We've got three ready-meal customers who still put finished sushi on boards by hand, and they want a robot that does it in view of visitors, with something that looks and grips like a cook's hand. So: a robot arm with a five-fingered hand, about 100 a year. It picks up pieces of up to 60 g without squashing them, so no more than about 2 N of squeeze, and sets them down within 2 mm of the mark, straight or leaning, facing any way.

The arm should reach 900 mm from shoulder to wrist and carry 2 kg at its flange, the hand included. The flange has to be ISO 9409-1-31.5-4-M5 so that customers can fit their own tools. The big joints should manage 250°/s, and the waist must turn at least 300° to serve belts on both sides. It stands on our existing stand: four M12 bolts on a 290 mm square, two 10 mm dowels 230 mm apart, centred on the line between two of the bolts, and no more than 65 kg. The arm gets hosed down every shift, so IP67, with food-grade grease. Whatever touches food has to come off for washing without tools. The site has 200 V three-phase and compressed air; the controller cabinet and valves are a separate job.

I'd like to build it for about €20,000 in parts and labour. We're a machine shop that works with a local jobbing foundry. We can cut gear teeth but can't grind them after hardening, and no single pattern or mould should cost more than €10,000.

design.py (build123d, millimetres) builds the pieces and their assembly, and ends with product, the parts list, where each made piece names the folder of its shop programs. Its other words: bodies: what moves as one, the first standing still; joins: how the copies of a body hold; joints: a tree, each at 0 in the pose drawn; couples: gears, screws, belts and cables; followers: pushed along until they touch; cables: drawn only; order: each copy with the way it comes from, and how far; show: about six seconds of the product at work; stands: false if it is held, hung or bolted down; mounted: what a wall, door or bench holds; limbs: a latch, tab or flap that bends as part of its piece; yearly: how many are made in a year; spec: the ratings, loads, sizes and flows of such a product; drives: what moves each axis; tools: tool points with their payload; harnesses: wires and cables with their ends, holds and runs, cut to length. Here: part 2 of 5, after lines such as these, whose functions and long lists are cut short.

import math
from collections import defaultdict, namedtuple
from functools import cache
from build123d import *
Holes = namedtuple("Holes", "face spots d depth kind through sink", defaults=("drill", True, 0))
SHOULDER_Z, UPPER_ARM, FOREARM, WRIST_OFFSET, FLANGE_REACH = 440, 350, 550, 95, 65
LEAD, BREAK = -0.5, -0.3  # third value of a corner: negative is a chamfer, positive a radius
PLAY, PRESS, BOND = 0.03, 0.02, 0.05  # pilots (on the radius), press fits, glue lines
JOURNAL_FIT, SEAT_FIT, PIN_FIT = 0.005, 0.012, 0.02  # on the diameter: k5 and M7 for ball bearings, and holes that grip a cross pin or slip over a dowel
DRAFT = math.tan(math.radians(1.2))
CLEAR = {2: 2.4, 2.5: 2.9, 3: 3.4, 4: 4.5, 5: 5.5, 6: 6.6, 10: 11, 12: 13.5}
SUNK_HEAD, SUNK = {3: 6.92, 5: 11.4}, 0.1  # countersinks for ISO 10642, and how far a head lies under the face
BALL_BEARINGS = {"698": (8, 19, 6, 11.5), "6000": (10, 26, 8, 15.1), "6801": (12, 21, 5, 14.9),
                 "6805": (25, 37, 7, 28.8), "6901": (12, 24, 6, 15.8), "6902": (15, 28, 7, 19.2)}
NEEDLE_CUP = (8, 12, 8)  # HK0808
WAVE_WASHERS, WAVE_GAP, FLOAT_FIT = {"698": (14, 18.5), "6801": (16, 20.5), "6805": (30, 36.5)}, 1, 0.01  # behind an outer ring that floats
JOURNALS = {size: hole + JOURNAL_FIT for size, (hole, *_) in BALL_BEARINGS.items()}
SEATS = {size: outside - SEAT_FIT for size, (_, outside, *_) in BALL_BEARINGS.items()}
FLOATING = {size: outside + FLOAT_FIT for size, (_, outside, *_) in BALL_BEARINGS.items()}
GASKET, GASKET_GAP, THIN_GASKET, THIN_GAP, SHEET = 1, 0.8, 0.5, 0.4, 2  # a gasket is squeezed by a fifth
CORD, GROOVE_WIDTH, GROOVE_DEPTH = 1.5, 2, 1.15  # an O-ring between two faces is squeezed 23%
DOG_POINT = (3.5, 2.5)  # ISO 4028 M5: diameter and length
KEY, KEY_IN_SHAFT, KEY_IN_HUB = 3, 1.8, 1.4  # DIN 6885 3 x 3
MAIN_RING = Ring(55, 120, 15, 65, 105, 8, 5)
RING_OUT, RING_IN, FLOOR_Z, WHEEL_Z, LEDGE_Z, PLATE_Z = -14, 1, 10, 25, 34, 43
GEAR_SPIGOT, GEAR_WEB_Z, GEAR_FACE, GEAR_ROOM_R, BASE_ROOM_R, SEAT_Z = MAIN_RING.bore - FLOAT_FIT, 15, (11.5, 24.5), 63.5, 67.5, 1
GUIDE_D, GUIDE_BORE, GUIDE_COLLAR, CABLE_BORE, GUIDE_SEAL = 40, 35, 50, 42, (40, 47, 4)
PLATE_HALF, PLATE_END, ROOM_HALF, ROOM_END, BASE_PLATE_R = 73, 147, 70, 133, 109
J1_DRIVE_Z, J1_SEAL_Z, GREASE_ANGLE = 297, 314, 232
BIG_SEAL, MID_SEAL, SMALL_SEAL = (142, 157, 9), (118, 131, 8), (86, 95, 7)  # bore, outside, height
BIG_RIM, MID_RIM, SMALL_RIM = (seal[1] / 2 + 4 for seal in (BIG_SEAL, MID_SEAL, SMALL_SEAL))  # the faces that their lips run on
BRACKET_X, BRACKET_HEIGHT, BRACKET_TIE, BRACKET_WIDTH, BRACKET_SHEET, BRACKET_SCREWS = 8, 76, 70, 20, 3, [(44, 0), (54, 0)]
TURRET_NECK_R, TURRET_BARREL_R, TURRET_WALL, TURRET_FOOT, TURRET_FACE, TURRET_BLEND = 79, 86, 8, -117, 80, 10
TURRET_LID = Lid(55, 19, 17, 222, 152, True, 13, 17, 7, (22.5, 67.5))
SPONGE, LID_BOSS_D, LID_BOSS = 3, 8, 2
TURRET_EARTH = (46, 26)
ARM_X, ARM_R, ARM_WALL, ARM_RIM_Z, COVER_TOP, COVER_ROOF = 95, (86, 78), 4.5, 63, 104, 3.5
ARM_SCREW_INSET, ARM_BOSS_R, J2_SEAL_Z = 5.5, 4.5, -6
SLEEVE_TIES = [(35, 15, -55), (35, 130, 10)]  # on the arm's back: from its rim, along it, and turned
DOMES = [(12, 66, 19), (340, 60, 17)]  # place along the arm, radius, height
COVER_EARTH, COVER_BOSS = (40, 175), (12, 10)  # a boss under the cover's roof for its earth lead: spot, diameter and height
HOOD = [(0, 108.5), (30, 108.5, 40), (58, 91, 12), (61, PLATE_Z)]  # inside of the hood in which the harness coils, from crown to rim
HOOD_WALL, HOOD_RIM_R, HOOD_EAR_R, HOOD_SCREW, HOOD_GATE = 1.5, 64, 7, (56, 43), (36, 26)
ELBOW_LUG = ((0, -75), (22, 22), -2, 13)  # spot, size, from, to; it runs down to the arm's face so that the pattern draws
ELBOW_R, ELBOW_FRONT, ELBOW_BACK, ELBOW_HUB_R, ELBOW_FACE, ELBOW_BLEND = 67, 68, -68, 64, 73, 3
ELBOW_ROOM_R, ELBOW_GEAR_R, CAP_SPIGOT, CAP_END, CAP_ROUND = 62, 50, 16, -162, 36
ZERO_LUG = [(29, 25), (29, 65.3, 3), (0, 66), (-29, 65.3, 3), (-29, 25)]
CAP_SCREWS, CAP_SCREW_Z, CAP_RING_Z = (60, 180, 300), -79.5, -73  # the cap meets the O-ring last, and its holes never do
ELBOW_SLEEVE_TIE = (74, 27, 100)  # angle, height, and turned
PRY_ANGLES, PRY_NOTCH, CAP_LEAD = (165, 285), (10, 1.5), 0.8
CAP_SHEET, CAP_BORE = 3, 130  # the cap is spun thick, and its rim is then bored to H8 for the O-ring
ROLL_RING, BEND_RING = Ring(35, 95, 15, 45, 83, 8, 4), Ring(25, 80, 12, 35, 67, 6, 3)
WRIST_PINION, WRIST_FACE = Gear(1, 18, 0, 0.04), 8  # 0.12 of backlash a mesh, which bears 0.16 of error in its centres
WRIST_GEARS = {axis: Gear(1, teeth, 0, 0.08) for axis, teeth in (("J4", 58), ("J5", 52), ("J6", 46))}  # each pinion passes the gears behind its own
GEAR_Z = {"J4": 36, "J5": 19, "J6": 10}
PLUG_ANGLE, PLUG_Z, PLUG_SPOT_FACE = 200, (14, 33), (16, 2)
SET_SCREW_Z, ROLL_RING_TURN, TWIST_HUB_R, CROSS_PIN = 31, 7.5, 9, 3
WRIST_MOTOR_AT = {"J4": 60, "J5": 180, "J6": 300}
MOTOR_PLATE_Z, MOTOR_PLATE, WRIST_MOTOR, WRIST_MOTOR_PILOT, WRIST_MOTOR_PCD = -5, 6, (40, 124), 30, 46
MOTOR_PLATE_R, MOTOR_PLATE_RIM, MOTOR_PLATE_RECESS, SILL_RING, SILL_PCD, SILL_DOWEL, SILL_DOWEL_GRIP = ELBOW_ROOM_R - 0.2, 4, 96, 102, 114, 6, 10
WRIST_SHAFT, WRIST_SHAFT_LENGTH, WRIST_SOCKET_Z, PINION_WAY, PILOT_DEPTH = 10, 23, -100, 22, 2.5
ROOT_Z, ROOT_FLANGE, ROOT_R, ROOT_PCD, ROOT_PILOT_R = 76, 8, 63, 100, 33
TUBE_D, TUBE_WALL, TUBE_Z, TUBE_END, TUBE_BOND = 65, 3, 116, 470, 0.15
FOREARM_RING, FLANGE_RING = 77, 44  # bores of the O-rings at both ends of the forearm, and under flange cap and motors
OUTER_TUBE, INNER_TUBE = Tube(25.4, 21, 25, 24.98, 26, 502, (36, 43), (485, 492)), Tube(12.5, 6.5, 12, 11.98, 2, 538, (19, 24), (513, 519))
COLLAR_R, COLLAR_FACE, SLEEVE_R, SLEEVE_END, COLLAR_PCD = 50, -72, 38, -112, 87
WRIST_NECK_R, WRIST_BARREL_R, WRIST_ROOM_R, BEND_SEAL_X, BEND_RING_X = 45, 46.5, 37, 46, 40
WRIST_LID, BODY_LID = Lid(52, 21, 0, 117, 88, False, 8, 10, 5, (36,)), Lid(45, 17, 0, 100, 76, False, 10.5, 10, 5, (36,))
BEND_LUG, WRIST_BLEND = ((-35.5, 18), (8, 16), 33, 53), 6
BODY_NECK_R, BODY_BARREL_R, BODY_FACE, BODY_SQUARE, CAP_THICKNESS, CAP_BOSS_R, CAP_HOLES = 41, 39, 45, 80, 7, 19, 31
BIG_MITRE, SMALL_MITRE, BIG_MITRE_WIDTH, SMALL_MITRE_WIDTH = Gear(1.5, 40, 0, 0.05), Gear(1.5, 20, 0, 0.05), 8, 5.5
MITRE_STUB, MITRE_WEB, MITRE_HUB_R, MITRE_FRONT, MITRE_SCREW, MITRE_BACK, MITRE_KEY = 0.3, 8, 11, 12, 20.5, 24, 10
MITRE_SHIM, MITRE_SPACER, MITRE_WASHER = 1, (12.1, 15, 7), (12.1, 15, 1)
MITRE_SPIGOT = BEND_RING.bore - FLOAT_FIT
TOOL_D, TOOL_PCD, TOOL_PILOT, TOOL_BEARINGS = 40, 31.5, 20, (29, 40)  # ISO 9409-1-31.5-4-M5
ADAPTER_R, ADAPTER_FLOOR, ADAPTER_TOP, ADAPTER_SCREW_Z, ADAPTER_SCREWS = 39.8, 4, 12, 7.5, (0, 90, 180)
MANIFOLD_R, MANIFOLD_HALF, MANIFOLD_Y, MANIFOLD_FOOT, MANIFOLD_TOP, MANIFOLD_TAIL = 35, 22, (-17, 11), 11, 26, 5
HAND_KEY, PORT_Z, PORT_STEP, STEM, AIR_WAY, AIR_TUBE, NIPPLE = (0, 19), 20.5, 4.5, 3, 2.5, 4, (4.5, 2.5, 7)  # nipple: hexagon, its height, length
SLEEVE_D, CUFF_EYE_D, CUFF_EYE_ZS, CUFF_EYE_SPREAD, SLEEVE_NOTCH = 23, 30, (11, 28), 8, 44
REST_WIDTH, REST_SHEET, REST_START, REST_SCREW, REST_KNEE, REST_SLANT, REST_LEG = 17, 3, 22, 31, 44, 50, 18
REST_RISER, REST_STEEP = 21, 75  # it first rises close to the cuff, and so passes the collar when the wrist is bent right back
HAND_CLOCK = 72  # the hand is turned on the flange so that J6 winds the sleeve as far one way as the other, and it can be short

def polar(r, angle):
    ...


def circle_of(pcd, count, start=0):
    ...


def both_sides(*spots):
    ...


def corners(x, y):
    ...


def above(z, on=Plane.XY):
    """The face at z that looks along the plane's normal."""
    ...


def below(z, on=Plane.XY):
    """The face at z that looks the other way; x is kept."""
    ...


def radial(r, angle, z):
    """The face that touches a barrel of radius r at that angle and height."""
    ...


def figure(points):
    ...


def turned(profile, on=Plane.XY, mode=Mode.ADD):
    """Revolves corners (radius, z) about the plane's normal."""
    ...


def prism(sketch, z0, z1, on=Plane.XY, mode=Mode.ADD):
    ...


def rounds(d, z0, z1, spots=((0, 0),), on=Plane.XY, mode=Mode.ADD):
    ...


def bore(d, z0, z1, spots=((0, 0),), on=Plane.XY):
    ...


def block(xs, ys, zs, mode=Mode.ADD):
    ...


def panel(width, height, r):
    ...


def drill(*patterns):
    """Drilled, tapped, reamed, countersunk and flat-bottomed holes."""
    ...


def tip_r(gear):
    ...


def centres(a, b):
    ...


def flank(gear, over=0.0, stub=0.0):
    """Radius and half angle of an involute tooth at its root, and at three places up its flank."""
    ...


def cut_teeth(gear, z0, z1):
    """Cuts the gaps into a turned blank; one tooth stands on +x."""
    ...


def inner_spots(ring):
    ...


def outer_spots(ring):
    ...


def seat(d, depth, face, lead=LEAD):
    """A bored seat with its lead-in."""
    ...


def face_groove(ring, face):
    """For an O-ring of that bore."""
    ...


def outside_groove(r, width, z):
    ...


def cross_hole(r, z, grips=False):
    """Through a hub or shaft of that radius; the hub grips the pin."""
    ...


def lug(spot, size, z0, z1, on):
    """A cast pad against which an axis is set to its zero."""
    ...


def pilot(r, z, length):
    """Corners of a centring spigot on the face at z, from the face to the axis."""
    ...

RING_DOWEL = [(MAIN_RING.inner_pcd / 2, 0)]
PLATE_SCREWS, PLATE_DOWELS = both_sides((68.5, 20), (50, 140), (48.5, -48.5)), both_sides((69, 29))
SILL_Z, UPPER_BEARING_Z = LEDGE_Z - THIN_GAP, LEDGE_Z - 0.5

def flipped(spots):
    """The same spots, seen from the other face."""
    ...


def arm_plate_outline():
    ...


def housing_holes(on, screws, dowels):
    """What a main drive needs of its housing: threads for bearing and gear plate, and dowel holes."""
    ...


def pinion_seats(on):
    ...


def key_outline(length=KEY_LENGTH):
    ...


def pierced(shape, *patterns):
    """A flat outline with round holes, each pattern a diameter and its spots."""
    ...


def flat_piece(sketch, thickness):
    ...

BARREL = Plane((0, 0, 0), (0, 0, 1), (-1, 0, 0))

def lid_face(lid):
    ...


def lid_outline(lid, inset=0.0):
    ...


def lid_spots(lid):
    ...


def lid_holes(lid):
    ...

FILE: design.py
def mitre_body(neck, barrel, lid, stock, blend=0):
    """blend: the radius in the crease between neck and barrel, which runs out at the barrel's end."""
    with BuildPart() as part:
        if blend:
            (neck_r, *_), (barrel_r, *_), end = neck[2], barrel[2], max(z for r, z, *_ in barrel if r >= barrel[2][0])
            turned([*neck[:3], (neck_r, -2 * barrel_r), (0, -2 * barrel_r)])
            turned([*barrel[:3], (barrel_r, 2 * neck_r), (0, 2 * neck_r)], BARREL)
            split(bisect_by=(top := lid_face(lid).offset(stock)), keep=Keep.BOTTOM)
            fillet([edge for edge in part.edges().filter_by(GeomType.BSPLINE) if top.to_local_coords(edge @ 0.5).Z < -0.1], blend)
            block((-end, 2 * neck_r), (-2 * neck_r, 2 * neck_r), (neck[3][1], 2 * barrel_r), Mode.INTERSECT)
        turned(neck)
        turned(barrel, BARREL)
        prism(lid_outline(lid), -25, stock + 1, lid_face(lid))
        split(bisect_by=lid_face(lid).offset(stock), keep=Keep.BOTTOM)
    return part.part


def mitre_room(neck, barrel, lid, stock):
    with BuildPart() as part:
        turned(neck)
        turned(barrel, BARREL)
        split(bisect_by=lid_face(lid).offset(-lid.flange), keep=Keep.BOTTOM)
        prism(lid_outline(lid, lid.rim), -lid.flange - 2, stock + 1, lid_face(lid))
    return part.part


def make_lid(lid):
    return flat_piece(pierced(lid_outline(lid), (CLEAR[4], lid_spots(lid))), SHEET)


def make_lid_gasket(lid, thickness=GASKET, hole=CLEAR[4]):
    return flat_piece(pierced(lid_outline(lid) - lid_outline(lid, lid.rim), (hole, lid_spots(lid))), thickness)


def cast_end(r, z, boss_r, boss_z):
    """Corners of an end as it is cast: a flat face, and a boss that holds all its steps."""
    return [(r, z), (boss_r, z), (boss_r, boss_z), (0, boss_z)]


def link_holes(face):
    """Where a link is bolted and dowelled to the inner ring of a main bearing."""
    return [Holes(face, inner_spots(MAIN_RING), 5, 12, "tap", False), Holes(face, RING_DOWEL, 5, 8, "ream", False)]


PAD_R, LINK_PAD, TURRET_PAD = 42, ARM_X + RING_OUT, J1_DRIVE_Z - RING_OUT - SHOULDER_Z
TURRET_FLOOR, TURRET_CHEEK = TURRET_FOOT + 10, TURRET_FACE - 18
TURRET_HOLES = [*link_holes(below(TURRET_PAD)), Holes(below(TURRET_FOOT), flipped([TURRET_EARTH, *((x + 2, y) for x, y in BRACKET_SCREWS)]), 4, 10, "tap"),
                *link_holes(above(LINK_PAD, BARREL)), lid_holes(TURRET_LID)]


def turret_body(stock=0.0):
    n, b, spigot = TURRET_NECK_R, TURRET_BARREL_R, MAIN_RING.bore / 2
    foot = [(BIG_RIM, TURRET_FOOT), (PAD_R, TURRET_FOOT), (PAD_R, TURRET_PAD), *pilot(spigot, TURRET_PAD, -4)]
    cheek = [(b, TURRET_FACE), (PAD_R, TURRET_FACE), (PAD_R, LINK_PAD), *pilot(spigot, LINK_PAD, 4)]
    if stock:
        foot = cast_end(BIG_RIM, TURRET_FOOT - stock, PAD_R + stock, TURRET_PAD - 4 - stock)
        cheek = cast_end(b, TURRET_FACE + stock, spigot + stock, LINK_PAD + 4 + stock)
    return mitre_body([(0, 40), (n - 14, 40), (n, -5, 60), (n, TURRET_FOOT + 14, 10), (BIG_RIM, TURRET_FOOT + 6, 4), *foot],
                      [(0, -25), (b - 18, -25), (b, 25, 100), *cheek], TURRET_LID, stock, TURRET_BLEND)


def turret_room(stock=0.0):
    n, b = TURRET_NECK_R - TURRET_WALL, TURRET_BARREL_R - TURRET_WALL
    with BuildPart() as part:
        add(mitre_room([(0, 30), (n - 11, 30), (n, -5, 50), (n, TURRET_FLOOR, 6), (0, TURRET_FLOOR)],
                       [(0, -20), (b - 16, -20), (b, 25, 90), (b, TURRET_CHEEK, 6), (0, TURRET_CHEEK)], TURRET_LID, stock))
        bore(2 * PAD_R, TURRET_CHEEK, TURRET_FACE, on=BARREL)  # leaves a boss for the bolts
    return part.part


def make_turret():
    with BuildPart() as part:
        add(turret_body())
        add(turret_room(), mode=Mode.SUBTRACT)
        split(bisect_by=lid_face(TURRET_LID).offset(-LID_BOSS), keep=Keep.BOTTOM)
        rounds(LID_BOSS_D, -LID_BOSS, 0, lid_spots(TURRET_LID), lid_face(TURRET_LID))
        bore(CABLE_BORE, TURRET_PAD - 5, TURRET_FLOOR)
        bore(CABLE_BORE, TURRET_CHEEK, LINK_PAD + 5, on=BARREL)
        drill(*TURRET_HOLES)
    return part.part


BEND_FACE, BEND_FLOOR, BEND_BORE = BEND_RING_X + BEND_RING.width, BEND_RING_X - 7, 58
COLLAR_SCREWS = circle_of(COLLAR_PCD, 6, 30)
WRIST_HOLES = [Holes(below(COLLAR_FACE), COLLAR_SCREWS, 3, 7, "tap", False),
               Holes(above(BEND_RING_X, BARREL), outer_spots(BEND_RING), 3, 10, "tap"), lid_holes(WRIST_LID)]


def wrist_housing_body(stock=0.0):
    n, b, seat = WRIST_NECK_R, WRIST_BARREL_R, SMALL_SEAL[0] / 2
    foot = [(COLLAR_R, COLLAR_FACE - stock), (0, COLLAR_FACE - stock)]
    cheek = [(b + 3, BEND_SEAL_X), (seat, BEND_SEAL_X), (seat, BEND_FACE, LEAD), (0, BEND_FACE)]
    if stock:
        cheek = cast_end(b + 3, BEND_SEAL_X + stock, seat + stock, BEND_FACE + stock)
    return mitre_body([(0, 20), (n - 8, 20), (n, -2, 30), (n, COLLAR_FACE + 17, 5), (COLLAR_R, COLLAR_FACE + 12, 4), *foot],
                      [(0, -20), (b - 10, -20), (b, 6, 30), (b, BEND_SEAL_X - 11, 4), (b + 3, BEND_SEAL_X - 7, 3), *cheek], WRIST_LID, stock, WRIST_BLEND)


def wrist_housing_room(stock=0.0):
    r, way = WRIST_ROOM_R - 1.5, BEND_BORE / 2 - stock
    return mitre_room([(0, 15), (r - 6, 15), (r, -2, 20), (r, COLLAR_FACE - 6), (0, COLLAR_FACE - 6)],
                      [(0, -15), (r - 6, -15), (r + 3, 6, 20), (r + 3, BEND_FLOOR, 3), (way, BEND_FLOOR), (way, BEND_FACE + 6), (0, BEND_FACE + 6)],
                      WRIST_LID, stock)


def make_wrist_housing():
    with BuildPart() as part:
        add(wrist_housing_body())
        add(wrist_housing_room(), mode=Mode.SUBTRACT)
        seat(2 * WRIST_ROOM_R, 6, below(COLLAR_FACE))
        face_groove(FOREARM_RING, below(COLLAR_FACE))
        seat(BEND_RING.outside, BEND_RING.width, above(BEND_FACE, BARREL))
        drill(*WRIST_HOLES)
    return part.part


BODY_PAD = BEND_FACE - WRIST_OFFSET
IDLER_SEAT = -MITRE_BACK - MITRE_WASHER[2] - BALL_BEARINGS["6901"][2]  # the idler goes in through the lid
BODY_HOLES = [Holes(below(BODY_PAD), inner_spots(BEND_RING), 3, 9.7, "tap", False),
              Holes(above(BODY_FACE, BARREL), corners(CAP_HOLES, CAP_HOLES), 3, 6.5, "tap", False), lid_holes(BODY_LID)]
LUG_THREAD = Holes(above(BEND_LUG[3], Plane.ZX), [BEND_LUG[0]], 3, 7, "tap", False)  # for the zero gauge; a bolt plugs it


def body_square():
    """The square flange, crowned on two sides for draft."""
    half = BODY_SQUARE / 2
    return figure([(half - 1, -half, 12), (half, 0, 200), (half - 1, half, 12), (1 - half, half, 12), (-half, 0, 200), (1 - half, -half, 12)])


def wrist_body_body(stock=0.0):
    n, b, rim = BODY_NECK_R, BODY_BARREL_R, SMALL_RIM
    foot = [(rim, BODY_PAD + 1), (23, BODY_PAD + 1), (23, BODY_PAD), *pilot(BEND_RING.bore / 2, BODY_PAD, -4)]
    if stock:
        foot = cast_end(rim, BODY_PAD + 1 - stock, BEND_RING.bore / 2 + stock, BODY_PAD - 4 - stock)
    with BuildPart() as part:
        prism(body_square(), BODY_FACE - 11, FLANGE_REACH, BARREL)
        for side in (1, -1):
            split(bisect_by=Plane((10.5 - BODY_FACE, 0, 0), z_dir=(-1, side * DRAFT, 0)))
            split(bisect_by=Plane((-BODY_FACE - stock - 1, 0, 0), z_dir=(1, side * DRAFT, 0)))
        lug(*BEND_LUG, Plane.ZX)
        add(mitre_body([(0, 20), (n - 8, 20), (n, -2, 30), (n, BODY_PAD + 11, 5), (rim, BODY_PAD + 5, 2), *foot],
                       [(0, -20), (b - 10, -20), (b, 6, 30), (b, BODY_FACE - 2), (0, BODY_FACE - 2)], BODY_LID, stock))
    return part.part


def wrist_body_room(stock=0.0):
    r, floor = BODY_NECK_R - 6, BODY_PAD + 13
    return mitre_room([(0, 15), (r - 6, 15), (r, -2, 20), (r, floor, 4), (18.5, floor), (17, floor + 4.5), (0, floor + 4.5)],
                      [(0, -15), (20, -15), (24, 6), (24, BODY_FACE - 8, 3), (0, BODY_FACE - 8)], BODY_LID, stock)


def make_wrist_body():
    with BuildPart() as part:
        add(wrist_body_body())
        add(wrist_body_room(), mode=Mode.SUBTRACT)
        prism(panel(BODY_SQUARE + 1, 2 * BODY_SQUARE, 10), BODY_FACE, FLANGE_REACH, BARREL, Mode.SUBTRACT)
        bore(SEATS["6901"], IDLER_SEAT, 0)
        bore(19, BODY_PAD - 4, 0)
        seat(2 * CAP_BOSS_R, 12, above(BODY_FACE, BARREL))
        face_groove(FLANGE_RING, above(BODY_FACE, BARREL))
        drill(*BODY_HOLES, LUG_THREAD)
    return part.part


# ================================================================ Upper arm; y runs from shoulder to elbow, z toward the cover
ARM_ENDS = (Plane.XY, Plane((0, UPPER_ARM, 0), (-1, 0, 0), (0, 0, 1)))
ARM_MIDDLE = Plane((0, UPPER_ARM / 2, 0), (0, 1, 0), (0, 0, 1))
COVER_Z = ARM_RIM_Z + GASKET_GAP
ARM_SCREWS = [*both_sides((ARM_R[0] - ARM_SCREW_INSET, 0), (sum(ARM_R) / 2 - ARM_SCREW_INSET, UPPER_ARM / 2), (ARM_R[1] - ARM_SCREW_INSET, UPPER_ARM)),
              (0, ARM_SCREW_INSET - ARM_R[0]), (0, UPPER_ARM + ARM_R[1] - ARM_SCREW_INSET)]
ARM_TAPER = math.degrees(math.asin((ARM_R[0] - ARM_R[1]) / UPPER_ARM))
ARM_BACK = Rot(0, 0, ARM_TAPER) * Plane((ARM_R[0], 0, ARM_RIM_Z), (-DRAFT, 0, -1), (1, 0, -DRAFT)).location
SLEEVE_THREADS = [Holes(Plane(ARM_BACK * Pos(x, y) * Rot(0, 0, turn)), [(0, 0)], 4, 7, "tap", False) for x, y, turn in SLEEVE_TIES]
ARM_HOLES = [Holes(above(ARM_RIM_Z), ARM_SCREWS, 4, 13, "tap", False),
             *(holes for end in ARM_ENDS for holes in housing_holes(end, PLATE_SCREWS, PLATE_DOWELS))]


def arm_outline(inset=0.0, z=0.0):
    low, high = (r - inset for r in ARM_R)
    (x0, y0), (x1, y1) = polar(low, ARM_TAPER), polar(high, ARM_TAPER)
    with BuildSketch(Plane.XY.offset(z)) as sketch:
        with BuildLine():
            ThreePointArc((-x0, y0), (0, -low), (x0, y0))
            Line((x0, y0), (x1, UPPER_ARM + y1))
            ThreePointArc((x1, UPPER_ARM + y1), (0, UPPER_ARM + high), (-x1, UPPER_ARM + y1))
            Line((-x1, UPPER_ARM + y1), (-x0, y0))
        make_face()
    return sketch.sketch


def arm_inside(inset=0.0, z=0.0):
    """The room inside the wall, round the bosses of the cover's screws."""
    with BuildSketch(Plane.XY.offset(z)) as sketch:
        add(arm_outline(ARM_WALL + inset))
        with Locations(*ARM_SCREWS):
            Circle(ARM_BOSS_R + inset, mode=Mode.SUBTRACT)
        wall = arm_outline(ARM_WALL + inset).wire()
        fillet([v for v in sketch.vertices() if wall.distance_to(v) < 0.01], 6.5 - inset)
    return sketch.sketch


def gear_room(inset=0.0):
    with BuildSketch() as sketch:
        Circle(GEAR_ROOM_R - inset)
        half = [(50 - inset, 17), (ROOM_HALF - inset, 42, 30), (ROOM_HALF - inset, ROOM_END - inset, 12)]
        add(figure(half + [(-x, *rest) for x, *rest in reversed(half)]))
    return sketch.sketch


def upper_arm_body(stock=0.0):
    low, high, spigot = ARM_R[0] - 3, ARM_R[1] - 3, BIG_SEAL[0] / 2
    with BuildPart() as part:
        loft([arm_outline(ARM_RIM_Z * DRAFT), arm_outline(-stock * DRAFT, ARM_RIM_Z + stock)])
        fillet(part.edges().group_by(Axis.Z)[0], 10)
        turned([(0, RING_OUT - stock), (spigot + stock * 0.8, RING_OUT - stock), (spigot + stock, J2_SEAL_Z - stock),
                (low, J2_SEAL_Z - stock), (low + 1, FLOOR_Z), (0, FLOOR_Z)])
        turned([(0, RING_OUT - stock), (MID_RIM - stock / 4, RING_OUT - stock), (high + 1, FLOOR_Z), (0, FLOOR_Z)], ARM_ENDS[1])
        lug(*ELBOW_LUG, below(0, ARM_ENDS[1]))
    return part.part


def cable_bay():
    """The hollow between the two gear rooms"""
    with BuildPart() as part:
        prism(Pos(0, UPPER_ARM / 2) * panel(138, UPPER_ARM - 2 * PLATE_END - 2, 12), 6, LEDGE_Z + 4)
    return part.part


def make_upper_arm():
    with BuildPart() as part:
        add(upper_arm_body())
        add(cable_bay(), mode=Mode.SUBTRACT)
        prism(arm_inside(), SILL_Z, ARM_RIM_Z, mode=Mode.SUBTRACT)
        for end in ARM_ENDS:
            prism(gear_room(), FLOOR_Z, LEDGE_Z, end, Mode.SUBTRACT)
            seat(MAIN_RING.outside, MAIN_RING.width, below(RING_OUT, end))
            bore(94, RING_IN, FLOOR_Z, on=end)
            pinion_seats(end)
        drill(*ARM_HOLES, *SLEEVE_THREADS)
    return part.part


COVER_HOLES = [Holes(above(COVER_TOP), ARM_SCREWS, 9, 0.5, "flat", False), Holes(above(COVER_TOP), ARM_SCREWS, CLEAR[4], COVER_TOP - COVER_Z)]
COVER_BOSS_Z = COVER_TOP - COVER_ROOF - COVER_BOSS[1]
COVER_EARTH_HOLES = [Holes(below(COVER_BOSS_Z), flipped([COVER_EARTH]), COVER_BOSS[0] + 4, 1, "flat", False), Holes(below(COVER_BOSS_Z + 1), flipped([COVER_EARTH]), 4, 6.6, "tap", False)]


def dome(y, r, height, z):
    with BuildSketch(Plane((0, y, z), (1, 0, 0), (0, -1, 0))) as half:
        with BuildLine():
            RadiusArc((0, height), (r, 0), (r * r + height * height) / 2 / height)
            Polyline((r, 0), (r, -1), (0, -1), (0, height))
        make_face()
    revolve(half.sketch, Axis((0, y, 0), (0, 0, 1)))


def arm_cover_body(stock=0.0):
    rim = COVER_Z - stock
    with BuildPart() as part:
        loft([arm_outline(-stock * DRAFT, rim), arm_outline((COVER_TOP - COVER_Z) * DRAFT, COVER_TOP)])
        fillet(part.edges().group_by(Axis.Z)[-1], 1.5)
        loft([arm_outline(-1.5 - stock * DRAFT, rim), arm_outline(-1.4, COVER_Z + 4), arm_outline(1, COVER_Z + 8)], ruled=True)  # bead
        for y, r, height in DOMES:
            dome(y, r, height, COVER_TOP)
    return part.part


def arm_cover_room(stock=0.0):
    roof = COVER_TOP - COVER_ROOF
    with BuildPart() as part:
        prism(arm_inside(), COVER_Z - stock, roof)
        for y, r, height in DOMES:
            dome(y, r - 1.5, height, roof)
        bore(COVER_BOSS[0], COVER_BOSS_Z, roof, [COVER_EARTH])
    return part.part


def make_arm_cover():
    with BuildPart() as part:
        add(arm_cover_body())
        add(arm_cover_room(), mode=Mode.SUBTRACT)
        drill(*COVER_HOLES, *COVER_EARTH_HOLES)
    return part.part


def make_arm_plate_gasket():
    return flat_piece(pierced(arm_plate_outline() - gear_room(), (4.2, PLATE_SCREWS + PLATE_DOWELS)), THIN_GASKET)


def make_arm_gasket():
    return flat_piece(pierced(arm_outline() - arm_inside(), (CLEAR[4], ARM_SCREWS)), GASKET)


HOOD_SCREWS = both_sides(HOOD_SCREW)


def hood_body(wall=0.0):
    """The room in the hood, grown by so much wall."""
    side = figure([*((-r, *rest) for r, *rest in HOOD[:0:-1]), *HOOD[1:]])
    with BuildPart() as part:
        with BuildSketch(Plane.XZ):
            add(side)
            if wall:
                offset(amount=wall, kind=Kind.INTERSECTION)
            with Locations((0, PLATE_Z)):
                Rectangle(PLATE_HALF, COVER_TOP, align=Align.MIN, mode=Mode.INTERSECT)
        revolve(axis=Axis.Z)
    return part.part


def hood_outline():
    with BuildSketch() as sketch:
        Circle(HOOD_RIM_R)
        with Locations(*HOOD_SCREWS):
            Circle(HOOD_EAR_R)
        fillet([v for v in sketch.vertices() if abs(Vector(v).length - HOOD_RIM_R) < 0.01 and v.Y > 1], 5.5)
    return sketch.sketch


def hood_gate():
    return Pos(0, HOOD_RIM_R) * panel(HOOD_GATE[0], 30, 5.5)


HOOD_HOLES = Holes(below(PLATE_Z), flipped(HOOD_SCREWS), CLEAR[4], HOOD_WALL)


def make_coil_hood():  # the harness winds and unwinds against its slippery inside, and never meets the cover
    with BuildPart() as part:
        add(hood_body(HOOD_WALL))
        prism(hood_outline(), PLATE_Z, PLATE_Z + HOOD_WALL)
        add(hood_body(), mode=Mode.SUBTRACT)
        prism(hood_gate(), PLATE_Z, PLATE_Z + HOOD_GATE[1], mode=Mode.SUBTRACT)
        drill(HOOD_HOLES)
    return part.part


# ================================================================ Elbow
ELBOW_HUB = Plane.YZ
ROLL_RING_Z, PLATE_SEAT_Z = ELBOW_FRONT - ROLL_RING.width, MOTOR_PLATE_Z + MOTOR_PLATE
ELBOW_FLOOR, ELBOW_BORE_R, CAP_SEAT_R, ELBOW_END = ROLL_RING_Z - 8, 27, CAP_BORE / 2 - 0.05, ELBOW_BACK - CAP_SPIGOT
CAP_RIM = ELBOW_BACK - 0.3
CAP_GROOVE, CAP_BORE_END = (CAP_BORE / 2 - GROOVE_DEPTH, GROOVE_WIDTH), ELBOW_END - 1
ELBOW_SILL, ELBOW_RELIEF = PLATE_SEAT_Z + MOTOR_PLATE_RIM, (36.5, ROLL_RING_Z - 0.5)
PLUG_FACE, PLUG_SPOTS = radial(ELBOW_R - PLUG_SPOT_FACE[1], PLUG_ANGLE, 0), [(z, 0) for z in PLUG_Z]  # grease inlet and outlet
PLUG_HOLES = [Holes(radial(ELBOW_R, PLUG_ANGLE, 0), PLUG_SPOTS, *PLUG_SPOT_FACE, "flat", False), Holes(PLUG_FACE, PLUG_SPOTS, 6, ELBOW_R - ELBOW_GEAR_R, "tap")]
WRIST_CENTRES = {axis: centres(WRIST_PINION, gear) for axis, gear in WRIST_GEARS.items()}
WRIST_MOTOR_SPOTS = [polar(WRIST_CENTRES[axis], angle) for axis, angle in WRIST_MOTOR_AT.items()]
NEEDLE_SEATS = Holes(above(ROLL_RING_Z), WRIST_MOTOR_SPOTS[:2], NEEDLE_CUP[1] - PRESS, 8, "ream")  # for the far ends of the two long pinions
ELBOW_HOLES = [Holes(above(ROLL_RING_Z).rotated((0, 0, ROLL_RING_TURN)), outer_spots(ROLL_RING), 4, 8, "tap"),
               Holes(below(ELBOW_SILL), circle_of(SILL_PCD, 3, 20), 4, 9.5, "tap", False), *link_holes(above(LINK_PAD, ELBOW_HUB))]
# The motor plate's dowel holes are reamed from the front, through wider holes, in one set-up with the seats of the roll and the needle bearings
SILL_DOWELS = circle_of(SILL_PCD, 2, 90)
SILL_DOWEL_HOLES = [Holes(above(ELBOW_FRONT), SILL_DOWELS, SILL_DOWEL + 1, ELBOW_FRONT - ELBOW_SILL - SILL_DOWEL_GRIP, "drill", False),
                    Holes(above(ELBOW_SILL + SILL_DOWEL_GRIP), SILL_DOWELS, SILL_DOWEL, SILL_DOWEL_GRIP, "ream")]
ELBOW_TIE_THREAD = Holes(Plane(radial(ELBOW_R, *ELBOW_SLEEVE_TIE[:2]).location * Rot(0, 0, ELBOW_SLEEVE_TIE[2])), [(0, 0)], 4, 7, "tap", False)
CAP_THREADS = [Holes(radial(CAP_SEAT_R, angle, CAP_SCREW_Z), [(0, 0)], 3, 4, "tap") for angle in CAP_SCREWS]

def elbow_body(stock=0.0):
    seal_r, spigot = MID_SEAL[0] / 2, MAIN_RING.bore / 2
    back = [(0, ELBOW_END), (CAP_SEAT_R, ELBOW_END, LEAD), (CAP_SEAT_R, ELBOW_BACK), (ELBOW_R, ELBOW_BACK)]
    front = [(MID_RIM, ELBOW_FRONT + stock), (0, ELBOW_FRONT + stock)]
    cheek = [(ELBOW_HUB_R, ELBOW_FACE), (seal_r, ELBOW_FACE), (seal_r, LINK_PAD - 1, LEAD), (PAD_R, LINK_PAD - 1), (PAD_R, LINK_PAD), *pilot(spigot, LINK_PAD, 4)]
    if stock:
        back = [(0, ELBOW_END - stock), (ELBOW_R, ELBOW_END - stock)]
        cheek = cast_end(ELBOW_HUB_R, LINK_PAD + stock - 1, spigot + stock, LINK_PAD + 4 + stock)
    with BuildPart() as part:
        turned([*back, (ELBOW_R, ELBOW_FRONT), (0, ELBOW_FRONT)], Plane.XY.rotated((0, 0, 180)))
        turned([(0, 0), (ELBOW_HUB_R, 0), *cheek], ELBOW_HUB)
        fillet(part.edges().filter_by(GeomType.BSPLINE), ELBOW_BLEND)
        turned([(0, 40), (ELBOW_R - 1, 40), (MID_RIM, 43), *front])
        prism(figure(ZERO_LUG), 45, ELBOW_FACE + stock, ELBOW_HUB)
    return part.part


def elbow_room(stock=0.0):
    relief_r, relief_z = ELBOW_RELIEF
    with BuildPart() as part:
        turned([(0, ELBOW_END - 6), (ELBOW_ROOM_R - stock, ELBOW_END - 6), (ELBOW_ROOM_R - stock, ELBOW_SILL - stock),
                (ELBOW_GEAR_R - stock, ELBOW_SILL - stock), (ELBOW_GEAR_R - stock, ELBOW_FLOOR - stock),
                (ELBOW_BORE_R - stock, ELBOW_FLOOR - stock), (ELBOW_BORE_R - stock, relief_z + stock),
                (relief_r - stock, relief_z + stock), (relief_r - stock, ELBOW_FRONT + 6), (0, ELBOW_FRONT + 6)])
    return part.part


def make_elbow():
    with BuildPart() as part:
        add(elbow_body())
        add(elbow_room(), mode=Mode.SUBTRACT)
        seat(ROLL_RING.outside, ROLL_RING.width, above(ELBOW_FRONT))
        outside_groove(*CAP_GROOVE, CAP_RING_Z)
        bore(CABLE_BORE, ELBOW_ROOM_R - 5, LINK_PAD + 5, on=ELBOW_HUB)
        drill(*ELBOW_HOLES, NEEDLE_SEATS, *SILL_DOWEL_HOLES, *PLUG_HOLES, ELBOW_TIE_THREAD, *CAP_THREADS)
    return part.part


def cap_side(inset):
    """Corners of the spun cap from its crown to its rim."""
    return [(0, CAP_END + inset), (ELBOW_R - 2 - inset, CAP_END + inset, CAP_ROUND - inset), (ELBOW_R - inset, ELBOW_END - 2), (ELBOW_R - inset, CAP_RIM)]


ELBOW_CAP_HOLES = [Holes(radial(ELBOW_R, angle, CAP_SCREW_Z), [(0, 0)], CLEAR[3], CAP_SHEET) for angle in CAP_SCREWS]


def make_elbow_cap():
    with BuildPart() as part:
        turned(cap_side(0) + cap_side(CAP_SHEET)[::-1])
        seat(CAP_BORE, CAP_RIM - CAP_BORE_END, above(CAP_RIM), -CAP_LEAD)
        with Locations(*[radial(ELBOW_R, angle, CAP_RIM) for angle in PRY_ANGLES]):
            Box(2 * PRY_NOTCH[1], PRY_NOTCH[0], 2 * CAP_SHEET, mode=Mode.SUBTRACT)
        drill(*ELBOW_CAP_HOLES)
    return part.part


# ================================================================ Wrist drives in the elbow
WRIST_MOTOR_BOLTS, ELBOW_TIE, ELBOW_EARTH = circle_of(WRIST_MOTOR_PCD, 4, 45), (38, 2), polar(46, 122)
MOTOR_PLATE_HOLES = [Holes(below(MOTOR_PLATE_Z), ELBOW_HOLES[1].spots, CLEAR[4], ELBOW_SILL - MOTOR_PLATE_Z),
                     Holes(below(MOTOR_PLATE_Z), SILL_DOWELS, SILL_DOWEL + PIN_FIT, ELBOW_SILL - MOTOR_PLATE_Z, "ream"),
                     Holes(below(MOTOR_PLATE_Z), flipped([ELBOW_TIE, ELBOW_EARTH]), 4, MOTOR_PLATE, "tap"),
                     Holes(below(MOTOR_PLATE_Z), [(x + u, -y - v) for (x, y), angle in zip(WRIST_MOTOR_SPOTS, WRIST_MOTOR_AT.values())
                                                  for u, v in circle_of(WRIST_MOTOR_PCD, 4, 45 + angle)], 3, MOTOR_PLATE, "tap", False)]


MOTOR_PLATE_PROFILE = [(0, MOTOR_PLATE_Z), (MOTOR_PLATE_R, MOTOR_PLATE_Z), (MOTOR_PLATE_R, ELBOW_SILL, LEAD), (MOTOR_PLATE_RECESS / 2, ELBOW_SILL),
                       (MOTOR_PLATE_RECESS / 2, PLATE_SEAT_Z), (0, PLATE_SEAT_Z)]


def make_motor_plate():
    """Its rim lies metal to metal on the elbow's sill, where two dowels line the gearheads up with the needle bearings and take their torque."""
    with BuildPart() as part:
        turned(MOTOR_PLATE_PROFILE)
        face_groove(SILL_RING, above(ELBOW_SILL))
        bore(WRIST_MOTOR_PILOT, MOTOR_PLATE_Z, MOTOR_PLATE_Z + PILOT_DEPTH, WRIST_MOTOR_SPOTS)
        bore(PINION_WAY, MOTOR_PLATE_Z, ELBOW_SILL, WRIST_MOTOR_SPOTS)
        drill(*MOTOR_PLATE_HOLES)
    return part.part


# Phases, brake and encoder each have a socket on a side of their own: its direction, width and height.
WRIST_SOCKETS = {"power": (90, 14, 10), "brake": (270, 8, 6), "encoder": (180, 12, 6)}


def make_wrist_motor():
    """Planetary gearhead, motor, brake and encoder in one case; its face is at z = 0."""
    side, length = WRIST_MOTOR
    with BuildPart() as part:
        prism(panel(side, side, 4), -5, 0)
        rounds(WRIST_MOTOR_PILOT - FLOAT_FIT, 0, PILOT_DEPTH - 0.5)
        rounds(side - 1, -32, -5)
        with BuildSketch(Plane.XY.offset(-32)):
            RegularPolygon(side / 2 - 0.5, 8, major_radius=False, rotation=22.5)
        extrude(amount=-74)
        rounds(side - 6, -length, -100)
        for angle, width, height in WRIST_SOCKETS.values():
            prism(panel(12, width, 0.5), -4, height, radial(side / 2, angle, WRIST_SOCKET_Z - 6))
        bore(WRIST_SHAFT + 0.1, -12, 4)
        bore(CLEAR[3], -5, 0, WRIST_MOTOR_BOLTS)
    return part.part


def make_wrist_motor_shaft():
    with BuildPart() as part:
        turned([(0, -11.9), (WRIST_SHAFT / 2, -11.9), (WRIST_SHAFT / 2, WRIST_SHAFT_LENGTH, LEAD), (0, WRIST_SHAFT_LENGTH)])
        bore(CROSS_PIN, -WRIST_SHAFT, WRIST_SHAFT, on=radial(0, 0, PINION_PIN_Z - MOTOR_PLATE_Z))
    return part.part


PINION_FOOT, PINION_PIN_Z, PINION_HUB_R, PINION_TIP = PLATE_SEAT_Z + 1, 6, 7.5, ROLL_RING_Z - 1
WRIST_PINION_HOLE, WRIST_PINION_BORE = cross_hole(PINION_HUB_R, PINION_PIN_Z, grips=True), WRIST_SHAFT + 0.02
PINION_SOCKET = Holes(below(PINION_FOOT), [(0, 0)], WRIST_PINION_BORE, MOTOR_PLATE_Z + WRIST_SHAFT_LENGTH - PINION_FOOT + 0.5, "ream", False)


def wrist_pinion_profile(axis, stock=0.0):
    """The twist pinion stands close to its gearhead; the other two run on into a needle bearing."""
    hole, tip, journal, z0, z1 = WRIST_PINION_BORE / 2 - stock, tip_r(WRIST_PINION), NEEDLE_CUP[0] / 2 + stock, GEAR_Z[axis], GEAR_Z[axis] + WRIST_FACE
    body = [(PINION_HUB_R, PINION_FOOT, BREAK), (PINION_HUB_R, z0), (tip, z0), (tip, z1)]
    if axis == "J6":
        return [(hole, PINION_FOOT, BREAK), *body, (hole, z1, BREAK)]
    return [(0, PINION_FOOT), *body, (journal, z1), (journal, PINION_TIP, LEAD), (0, PINION_TIP)]


def make_wrist_pinion(axis):
    with BuildPart() as part:
        turned(wrist_pinion_profile(axis))
        drill(WRIST_PINION_HOLE, *[PINION_SOCKET] * (axis != "J6"))
        cut_teeth(WRIST_PINION, GEAR_Z[axis], GEAR_Z[axis] + WRIST_FACE)
    return part.part


def wrist_gear_profile(axis, stock=0.0):
    """The roll and the bend gear each hold the rear bearing of the next tube, which floats on a wave washer."""
    tip, z0, z1, spigot = tip_r(WRIST_GEARS[axis]), GEAR_Z[axis], GEAR_Z[axis] + WRIST_FACE, ROLL_RING.bore / 2 - FLOAT_FIT / 2
    outer, inner, large, small = (d / 2 - stock for d in (OUTER_TUBE.journal, INNER_TUBE.journal, FLOATING["6805"], FLOATING["6801"]))
    return {"J4": [(large, z0, BREAK), (tip, z0), (tip, z1), (26, z1, 0.5), (26, ROLL_RING_Z, LEAD), (spigot, ROLL_RING_Z),
                   (spigot, ROLL_RING_Z + 4, LEAD), (14, ROLL_RING_Z + 4, LEAD), (14, OUTER_TUBE.rear[1] + WAVE_GAP), (large, OUTER_TUBE.rear[1] + WAVE_GAP)],
            "J5": [(small, z0, BREAK), (tip, z0), (tip, z1), (19, z1, 0.5), (19, z1 + 8, LEAD), (14.3, z1 + 8), (14.3, OUTER_TUBE.rear[0]),
                   (outer, OUTER_TUBE.rear[0], LEAD), (outer, OUTER_TUBE.start), (7.5, OUTER_TUBE.start),
                   (7.5, INNER_TUBE.rear[1] + WAVE_GAP), (small, INNER_TUBE.rear[1] + WAVE_GAP)],
            "J6": [(inner, INNER_TUBE.start, LEAD), (TWIST_HUB_R, INNER_TUBE.start, LEAD), (TWIST_HUB_R, z0, 0.5), (tip, z0), (tip, z1), (7.3, z1, 0.5),
                   (7.3, INNER_TUBE.rear[0]), (inner, INNER_TUBE.rear[0], BREAK)]}[axis]


WRIST_GEAR_HOLES = {"J4": [Holes(below(GEAR_Z["J4"]), inner_spots(ROLL_RING), CLEAR[4], WRIST_FACE + 1, "drill", False),
                           Holes(above(ROLL_RING_Z), inner_spots(ROLL_RING), 4, 8, "tap")],
                    "J5": [Holes(radial(19, 0, SET_SCREW_Z), [(0, 0)], 5, 8, "tap")],
                    "J6": [cross_hole(TWIST_HUB_R, PINION_PIN_Z, grips=True)]}


def make_wrist_gear(axis):
    with BuildPart() as part:
        turned(wrist_gear_profile(axis))
        drill(*WRIST_GEAR_HOLES[axis])
        cut_teeth(WRIST_GEARS[axis], GEAR_Z[axis], GEAR_Z[axis] + WRIST_FACE)
    return part.part


# A set screw's dog point, or a cross pin, stands in each hole; the hubs with a set screw are bonded too, so none has play.
HUB_SCREW_Z, TUBE_FIT = OUTER_TUBE.end - 5, 0.01
OUTER_TUBE_HOLES = [Holes(radial(OUTER_TUBE.journal / 2, 0, z), [(0, 0)], DOG_POINT[0], 3) for z in (SET_SCREW_Z, HUB_SCREW_Z)]
INNER_TUBE_HOLES = [cross_hole(INNER_TUBE.journal / 2, PINION_PIN_Z)]


def tube_ends(tube):
    """Corners of both ground ends: lead-in, gear seat, journal. A bearing slips over the seat and is tight on its journal only, which is m5 because it is hollow."""
    seat, journal = tube.seat / 2, (tube.journal + TUBE_FIT) / 2
    return ([(seat - 0.2, tube.start), (seat, tube.start + 1), (seat, tube.rear[0]), (journal, tube.rear[0] + 0.5), (journal, tube.rear[1])],
            [(journal, tube.front[0]), (journal, tube.front[1] - 0.5), (seat, tube.front[1]), (seat, tube.end - 1), (seat - 0.2, tube.end)])


def make_drive_tube(tube, holes, *key_seats):
    rear, front = tube_ends(tube)
    with BuildPart() as part:
        turned([(tube.bore / 2, tube.start), *rear, (tube.stock / 2, tube.rear[1]), (tube.stock / 2, tube.front[0]), *front, (tube.bore / 2, tube.end)])
        drill(*holes)
        cut_key_seats(*key_seats)
    return part.part


# ================================================================ Forearm
ROOT_SCREWS, ROOT_JACKS = circle_of(ROOT_PCD, 8), circle_of(ROOT_PCD, 2, 22.5)
ROLL_HUB_PROFILE = [(15, ELBOW_FRONT - 4), (ROLL_RING.bore / 2 - PLAY, ELBOW_FRONT - 4, LEAD), (ROLL_RING.bore / 2 - PLAY, ELBOW_FRONT),
                    (31, ELBOW_FRONT), (31, ELBOW_FRONT + 1), (MID_SEAL[0] / 2, ELBOW_FRONT + 1, LEAD), (MID_SEAL[0] / 2, ROOT_Z, LEAD),
                    (ROOT_PILOT_R - PLAY, ROOT_Z), (ROOT_PILOT_R - PLAY, ROOT_Z + 3, LEAD), (15, ROOT_Z + 3, LEAD)]
ROLL_HUB_HOLES = [Holes(above(ROOT_Z + 3), inner_spots(ROLL_RING), CLEAR[4], ROOT_Z + 3 - ELBOW_FRONT),
                  Holes(above(ROOT_Z), ROOT_SCREWS, 5, 7, "tap")]


def make_roll_hub():
    with BuildPart() as part:
        turned(ROLL_HUB_PROFILE)
        drill(*ROLL_HUB_HOLES)
    return part.part


TUBE_BORE_R, ROOT_FACE = TUBE_D / 2 - TUBE_WALL, ROOT_Z + ROOT_FLANGE
ROOT_PROFILE = [(ROOT_PILOT_R, ROOT_Z, LEAD), (ROOT_R, ROOT_Z), (ROOT_R, ROOT_FACE, 2), (43, ROOT_FACE), (35, ROOT_FACE + 6, 14), (TUBE_D / 2, TUBE_Z),
                (TUBE_BORE_R - TUBE_BOND, TUBE_Z), (TUBE_BORE_R - TUBE_BOND, TUBE_Z + 30, LEAD), (25, TUBE_Z + 30, LEAD), (25, ROOT_FACE + 4),
                (28, ROOT_FACE + 1), (28, ROOT_Z + 3.5), (ROOT_PILOT_R, ROOT_Z + 3.5)]
ROOT_HOLES = [Holes(below(ROOT_Z), ROOT_SCREWS, CLEAR[5], ROOT_FLANGE), Holes(below(ROOT_Z), flipped(ROOT_JACKS), 5, ROOT_FLANGE, "tap")]


def make_forearm_root():
    with BuildPart() as part:
        turned(ROOT_PROFILE)
        face_groove(FOREARM_RING, below(ROOT_Z))
        drill(*ROOT_HOLES)
    return part.part


def make_forearm_tube():
    with BuildPart() as part:
        rounds(TUBE_D, TUBE_Z, TUBE_END)
        bore(2 * TUBE_BORE_R, TUBE_Z, TUBE_END)
    return part.part


HUB_BACK = -58
COLLAR_PROFILE = [(TUBE_D / 2 + TUBE_BOND, SLEEVE_END, LEAD), (SLEEVE_R - 3, SLEEVE_END, 1.5), (SLEEVE_R, COLLAR_FACE - 12, 2), (COLLAR_R, COLLAR_FACE - 12, 3),
                  (COLLAR_R, COLLAR_FACE, LEAD), (WRIST_ROOM_R - PLAY, COLLAR_FACE), (WRIST_ROOM_R - PLAY, COLLAR_FACE + 5, LEAD),
                  (23, COLLAR_FACE + 5), (23, HUB_BACK, LEAD), (SEATS["6805"] / 2, HUB_BACK, LEAD), (SEATS["6805"] / 2, HUB_BACK - 7), (16, HUB_BACK - 7),
                  (16, COLLAR_FACE - 2), (TUBE_BORE_R, COLLAR_FACE - 2), (TUBE_BORE_R, TUBE_END - FOREARM), (TUBE_D / 2 + TUBE_BOND, TUBE_END - FOREARM)]
COLLAR_HOLES = [Holes(below(COLLAR_FACE - 12), COLLAR_SCREWS, CLEAR[3], 12), Holes(below(COLLAR_FACE - 12), COLLAR_SCREWS, 6, 6, "flat", False)]
COLLAR_PINS = [Holes(radial(SLEEVE_R - 1, angle, SLEEVE_END + 12), [(0, 0)], 3, 6, "tap") for angle in range(0, 360, 90)]


def make_forearm_collar():
    with BuildPart() as part:
        turned(COLLAR_PROFILE)
        drill(*COLLAR_HOLES, *COLLAR_PINS)
    return part.part


# ================================================================ Wrist gearing, hardened and packed in food-grade grease
HUB_FACE, BIG_MITRE_BACK = -BEND_RING_X, MITRE_SHIM - BEND_RING_X
BIG_MITRE_FACE = BIG_MITRE_BACK + MITRE_WEB
MITRE_HUB_PROFILE = [(OUTER_TUBE.journal / 2, HUB_BACK, BREAK), (14.3, HUB_BACK), (14.3, HUB_BACK + 0.5), (22, HUB_BACK + 0.5, LEAD), (22, HUB_FACE, LEAD),
                     (BEND_RING.bore / 2, HUB_FACE, BREAK), (BEND_RING.bore / 2, HUB_FACE - 4), (9, HUB_FACE - 4),
                     (9, OUTER_TUBE.end - FOREARM), (OUTER_TUBE.journal / 2, OUTER_TUBE.end - FOREARM)]
MITRE_HUB_HOLES = [Holes(above(HUB_FACE), inner_spots(BEND_RING), 3, 8, "tap", False), Holes(radial(22, 0, HUB_SCREW_Z - FOREARM), [(0, 0)], 5, 11, "tap")]


def make_mitre_shim():
    return flat_piece(pierced(Circle(21.5), (BEND_RING.bore + 0.5, [(0, 0)]), (CLEAR[3], inner_spots(BEND_RING))), MITRE_SHIM)


def ring_profile(hole, outside, height):
    return [(hole / 2, 0), (outside / 2, 0), (outside / 2, height), (hole / 2, height)]


def make_mitre_spacer(size):
    with BuildPart() as part:
        turned(ring_profile(*size))
    return part.part


def make_mitre_hub():
    with BuildPart() as part:
        turned(MITRE_HUB_PROFILE)
        drill(*MITRE_HUB_HOLES)
    return part.part


def back_cone_gear(gear):
    """The spur gear whose teeth a mitre gear has at its heel."""
    return gear._replace(teeth=gear.teeth * math.sqrt(2))


def heel_plane(gear):
    """Touches the back cone over +x. The pitch cone's apex is the origin, and the gear lies toward -z."""
    return Plane((0, 0, -gear.module * gear.teeth), (1, 0, 1), (-1, 0, 1))


def toe_share(gear, width):
    return 1 - width * math.sqrt(2) / gear.module / gear.teeth


def mitre_gap(gear):
    spur = back_cone_gear(gear)
    left, right = ([polar(r, side * (180 / spur.teeth - half)) for r, half in flank(spur, 0.2, MITRE_STUB)] for side in (1, -1))
    with BuildSketch() as sketch:
        with BuildLine():
            for root, _, middle, tip in (left, right):
                ThreePointArc(root, middle, tip)
            for k in (0, -1):
                Line(left[k], right[k])
        make_face()
        fillet(sketch.vertices().group_by(Axis.X)[0], 0.6)
    return sketch.sketch


def mitre_rim(gear, width):
    """Corners of the blank over the tips of the teeth, from the heel to the toe's root; both tip edges are turned off."""
    ((root, _), *_, (tip, _)), k = flank(back_cone_gear(gear), stub=MITRE_STUB), toe_share(gear, width)
    (r, _, z), (root_r, _, root_z) = (heel_plane(gear).from_local_coords((u, 0, 0)) for u in (tip, root - 0.2))
    return [(r - 0.5, z - 0.5), (r - 0.5, z - 0.5 * z / r), (k * r - 0.2 * r / z, k * z - 0.2), (k * r - 0.2, k * z - 0.2), (k * root_r, k * root_z)]


def cut_mitre_teeth(gear, width):
    """Straight bevel stub teeth; one stands on +x."""
    heel = (heel_plane(gear) * mitre_gap(gear)).face()
    gap = loft([scale(heel, k, about=(0, 0, 0), mode=Mode.PRIVATE).face() for k in (1.01, toe_share(gear, width) - 0.02)], ruled=True, mode=Mode.PRIVATE)
    with PolarLocations(0, gear.teeth, 180 / gear.teeth):
        add(gap, mode=Mode.SUBTRACT)


MITRE_SEAT = BIG_MITRE_FACE - BALL_BEARINGS["6901"][2]  # each large gear holds the bearing of the small one inside it


def big_mitre_profile(stock=0.0):
    spigot, back, rim, bearing = MITRE_SPIGOT / 2 + stock, BIG_MITRE_BACK, mitre_rim(BIG_MITRE, BIG_MITRE_WIDTH), SEATS["6901"] / 2 - stock
    return [(9.5, HUB_FACE - 2, BREAK), (spigot, HUB_FACE - 2, BREAK - stock), (spigot, back), (25, back, LEAD), (25, back + 4), *rim,
            (22, rim[-1][1] - 1.3), (22, BIG_MITRE_FACE, 1), (bearing, BIG_MITRE_FACE, BREAK), (bearing, MITRE_SEAT), (9.5, MITRE_SEAT)]


BIG_MITRE_HOLES = Holes(above(BIG_MITRE_FACE), inner_spots(BEND_RING), CLEAR[3], MITRE_WEB)
# A small gear slides on a key until it meets its spacer, against which its teeth thrust it. A set screw over the key holds it; once the mesh is right it is bonded.
SMALL_MITRE_HOLE = Holes(radial(MITRE_HUB_R, 0, -MITRE_SCREW), [(0, 0)], 4, MITRE_HUB_R - INNER_TUBE.journal / 2 + 0.5, "tap")
MITRE_KEYWAY_TO, MITRE_KEY_FLOOR = INNER_TUBE.journal / 2 + KEY_IN_HUB, INNER_TUBE.seat / 2 - KEY_IN_SHAFT


def mitre_key_seat(apex, side):
    """The floor of a shaft's key seat, under the gear that lies on that side of the apex."""
    return radial(MITRE_KEY_FLOOR, 0, apex + side * (MITRE_FRONT + MITRE_BACK) / 2)


TUBE_KEY_SEAT, TOOL_KEY_SEAT, IDLER_KEY_SEATS = mitre_key_seat(FOREARM, -1), mitre_key_seat(0, 1), [mitre_key_seat(0, -1), mitre_key_seat(-WRIST_OFFSET, 1)]


def cut_key_seats(*floors):
    for floor in floors:
        prism(key_outline(MITRE_KEY), 0, KEY, floor, Mode.SUBTRACT)


def make_big_mitre_gear():
    with BuildPart() as part:
        turned(big_mitre_profile())
        cut_mitre_teeth(BIG_MITRE, BIG_MITRE_WIDTH)
        drill(BIG_MITRE_HOLES)
    return part.part


def small_mitre_profile(stock=0.0):
    hole, rim = INNER_TUBE.journal / 2 - stock, mitre_rim(SMALL_MITRE, SMALL_MITRE_WIDTH)
    return [(hole, -MITRE_BACK, BREAK), (MITRE_HUB_R, -MITRE_BACK, BREAK), (MITRE_HUB_R, -17, 0.5), (13, -17), *rim, (hole, rim[-1][1], BREAK)]


def make_small_mitre_gear():
    with BuildPart() as part:
        turned(small_mitre_profile())
        cut_mitre_teeth(SMALL_MITRE, SMALL_MITRE_WIDTH)
        block((0, MITRE_KEYWAY_TO), (-KEY / 2, KEY / 2), (-MITRE_BACK, 0), Mode.SUBTRACT)
        drill(SMALL_MITRE_HOLE)
    return part.part


# The idler's bearings are 33 apart, each behind its gear, and each has a shoulder against that gear's thrust.
IDLER_END, IDLER_R, IDLER_JOURNAL = MITRE_FRONT - WRIST_OFFSET, INNER_TUBE.seat / 2, (MITRE_BACK + MITRE_SPACER[2] - WRIST_OFFSET, -MITRE_BACK - MITRE_WASHER[2])
IDLER_PROFILE = [(0, IDLER_END), (IDLER_R, IDLER_END, LEAD), (IDLER_R, IDLER_JOURNAL[0]), (JOURNALS["6901"] / 2, IDLER_JOURNAL[0] + 0.5),
                 (JOURNALS["6901"] / 2, IDLER_JOURNAL[1] - 0.5), (IDLER_R, IDLER_JOURNAL[1]), (IDLER_R, -MITRE_FRONT, LEAD), (0, -MITRE_FRONT)]


def make_idler_shaft():
    with BuildPart() as part:
        turned(IDLER_PROFILE)
        cut_key_seats(*IDLER_KEY_SEATS)
    return part.part


CAP_FACE, TOOL_SEAT_R, TOOL_SHAFT_R = BODY_FACE + CAP_THICKNESS, SEATS["6902"] / 2, JOURNALS["6902"] / 2
FLANGE_CAP_PROFILE = [(TOOL_SEAT_R, TOOL_BEARINGS[0], BREAK), (CAP_BOSS_R - PLAY, TOOL_BEARINGS[0], LEAD), (CAP_BOSS_R - PLAY, BODY_FACE), (53, BODY_FACE),
                      (53, CAP_FACE), (TOOL_SEAT_R, CAP_FACE, LEAD), (TOOL_SEAT_R, TOOL_BEARINGS[1]), (12, TOOL_BEARINGS[1]),
                      (12, TOOL_BEARINGS[0] + 7), (TOOL_SEAT_R, TOOL_BEARINGS[0] + 7)]
FLANGE_CAP_HOLES = [Holes(above(CAP_FACE), corners(CAP_HOLES, CAP_HOLES), CLEAR[3], CAP_THICKNESS),
                    Holes(above(CAP_FACE), corners(CAP_HOLES, CAP_HOLES), 6, 2.5, "flat", False)]


def make_flange_cap():
    with BuildPart() as part:
        turned(FLANGE_CAP_PROFILE)
        prism(body_square(), 0, FLANGE_REACH, mode=Mode.INTERSECT)
        drill(*FLANGE_CAP_HOLES)
    return part.part


CLIP_GROOVE = (12, TOOL_BEARINGS[0] - 1.35, TOOL_BEARINGS[0])  # DIN 6799 12
TOOL_SHOULDER = MITRE_BACK + MITRE_WASHER[2]
TOOL_FLANGE_PROFILE = [(0, MITRE_FRONT), (IDLER_R, MITRE_FRONT, LEAD), (IDLER_R, TOOL_SHOULDER), (TOOL_SHAFT_R, TOOL_SHOULDER, BREAK),
                       (TOOL_SHAFT_R, TOOL_BEARINGS[1] + 7), (9, TOOL_BEARINGS[1] + 7, BREAK), (9, FLANGE_REACH - 9, 1),
                       (TOOL_D / 2, FLANGE_REACH - 9, LEAD), (TOOL_D / 2, FLANGE_REACH, LEAD), (0, FLANGE_REACH)]
TOOL_SCREWS, TOOL_DOWEL, TOOL_RECESS = circle_of(TOOL_PCD, 4, 45), [(0, TOOL_PCD / 2)], 4
TOOL_FLANGE_HOLES = [Holes(above(FLANGE_REACH), TOOL_SCREWS, 5, 9, "tap"), Holes(above(FLANGE_REACH), TOOL_DOWEL, 5, 9, "ream")]


def make_tool_flange():
    d, z0, z1 = CLIP_GROOVE
    with BuildPart() as part:
        turned(TOOL_FLANGE_PROFILE)
        outside_groove(d / 2, z1 - z0, (z0 + z1) / 2)
        seat(TOOL_PILOT, TOOL_RECESS, above(FLANGE_REACH))
        cut_key_seats(TOOL_KEY_SEAT)
        drill(*TOOL_FLANGE_HOLES)
    return part.part


# ================================================================ Hand
ADAPTER_PROFILE = [(6, -3), (TOOL_PILOT / 2 - PLAY, -3, LEAD), (TOOL_PILOT / 2 - PLAY, 0), (ADAPTER_R, 0, LEAD),
                   (ADAPTER_R, ADAPTER_TOP, LEAD),  # the cuff is stretched over the rim
                   (MANIFOLD_R, ADAPTER_TOP, LEAD), (MANIFOLD_R, ADAPTER_FLOOR), (6, ADAPTER_FLOOR)]
REST_SCREWS, ADAPTER_BOLTS, ADAPTER_DOWEL = both_sides((4, -REST_SCREW)), circle_of(TOOL_PCD, 4, 45 + HAND_CLOCK), [polar(TOOL_PCD / 2, 90 + HAND_CLOCK)]
ADAPTER_HOLES = [Holes(above(ADAPTER_FLOOR), ADAPTER_BOLTS, CLEAR[5], ADAPTER_FLOOR, sink=SUNK_HEAD[5]), Holes(above(ADAPTER_FLOOR), ADAPTER_DOWEL, 5.05, ADAPTER_FLOOR, "ream"),
                 Holes(above(ADAPTER_FLOOR), [HAND_KEY], 4, ADAPTER_FLOOR, "ream"), Holes(above(ADAPTER_FLOOR), REST_SCREWS, CLEAR[3], ADAPTER_FLOOR, sink=SUNK_HEAD[3])]
RIM_HOLES = [Holes(radial(ADAPTER_R - 0.2, angle, ADAPTER_SCREW_Z), [(0, 0)], CLEAR[3], 5, sink=SUNK_HEAD[3]) for angle in ADAPTER_SCREWS]


def make_hand_adapter():
    with BuildPart() as part:
        turned(ADAPTER_PROFILE)
        block((-SLEEVE_NOTCH / 2, SLEEVE_NOTCH / 2), (-2 * MANIFOLD_R, 0), (ADAPTER_FLOOR, ADAPTER_TOP), Mode.SUBTRACT)
        drill(*ADAPTER_HOLES, *RIM_HOLES)
    return part.part


REST_HOLES = Holes(above(REST_SHEET), REST_SCREWS, 3, REST_SHEET, "tap")
REST_RISE = Pos(0, -REST_KNEE, REST_SHEET) * Rot(90 - REST_STEEP, 0, 0)
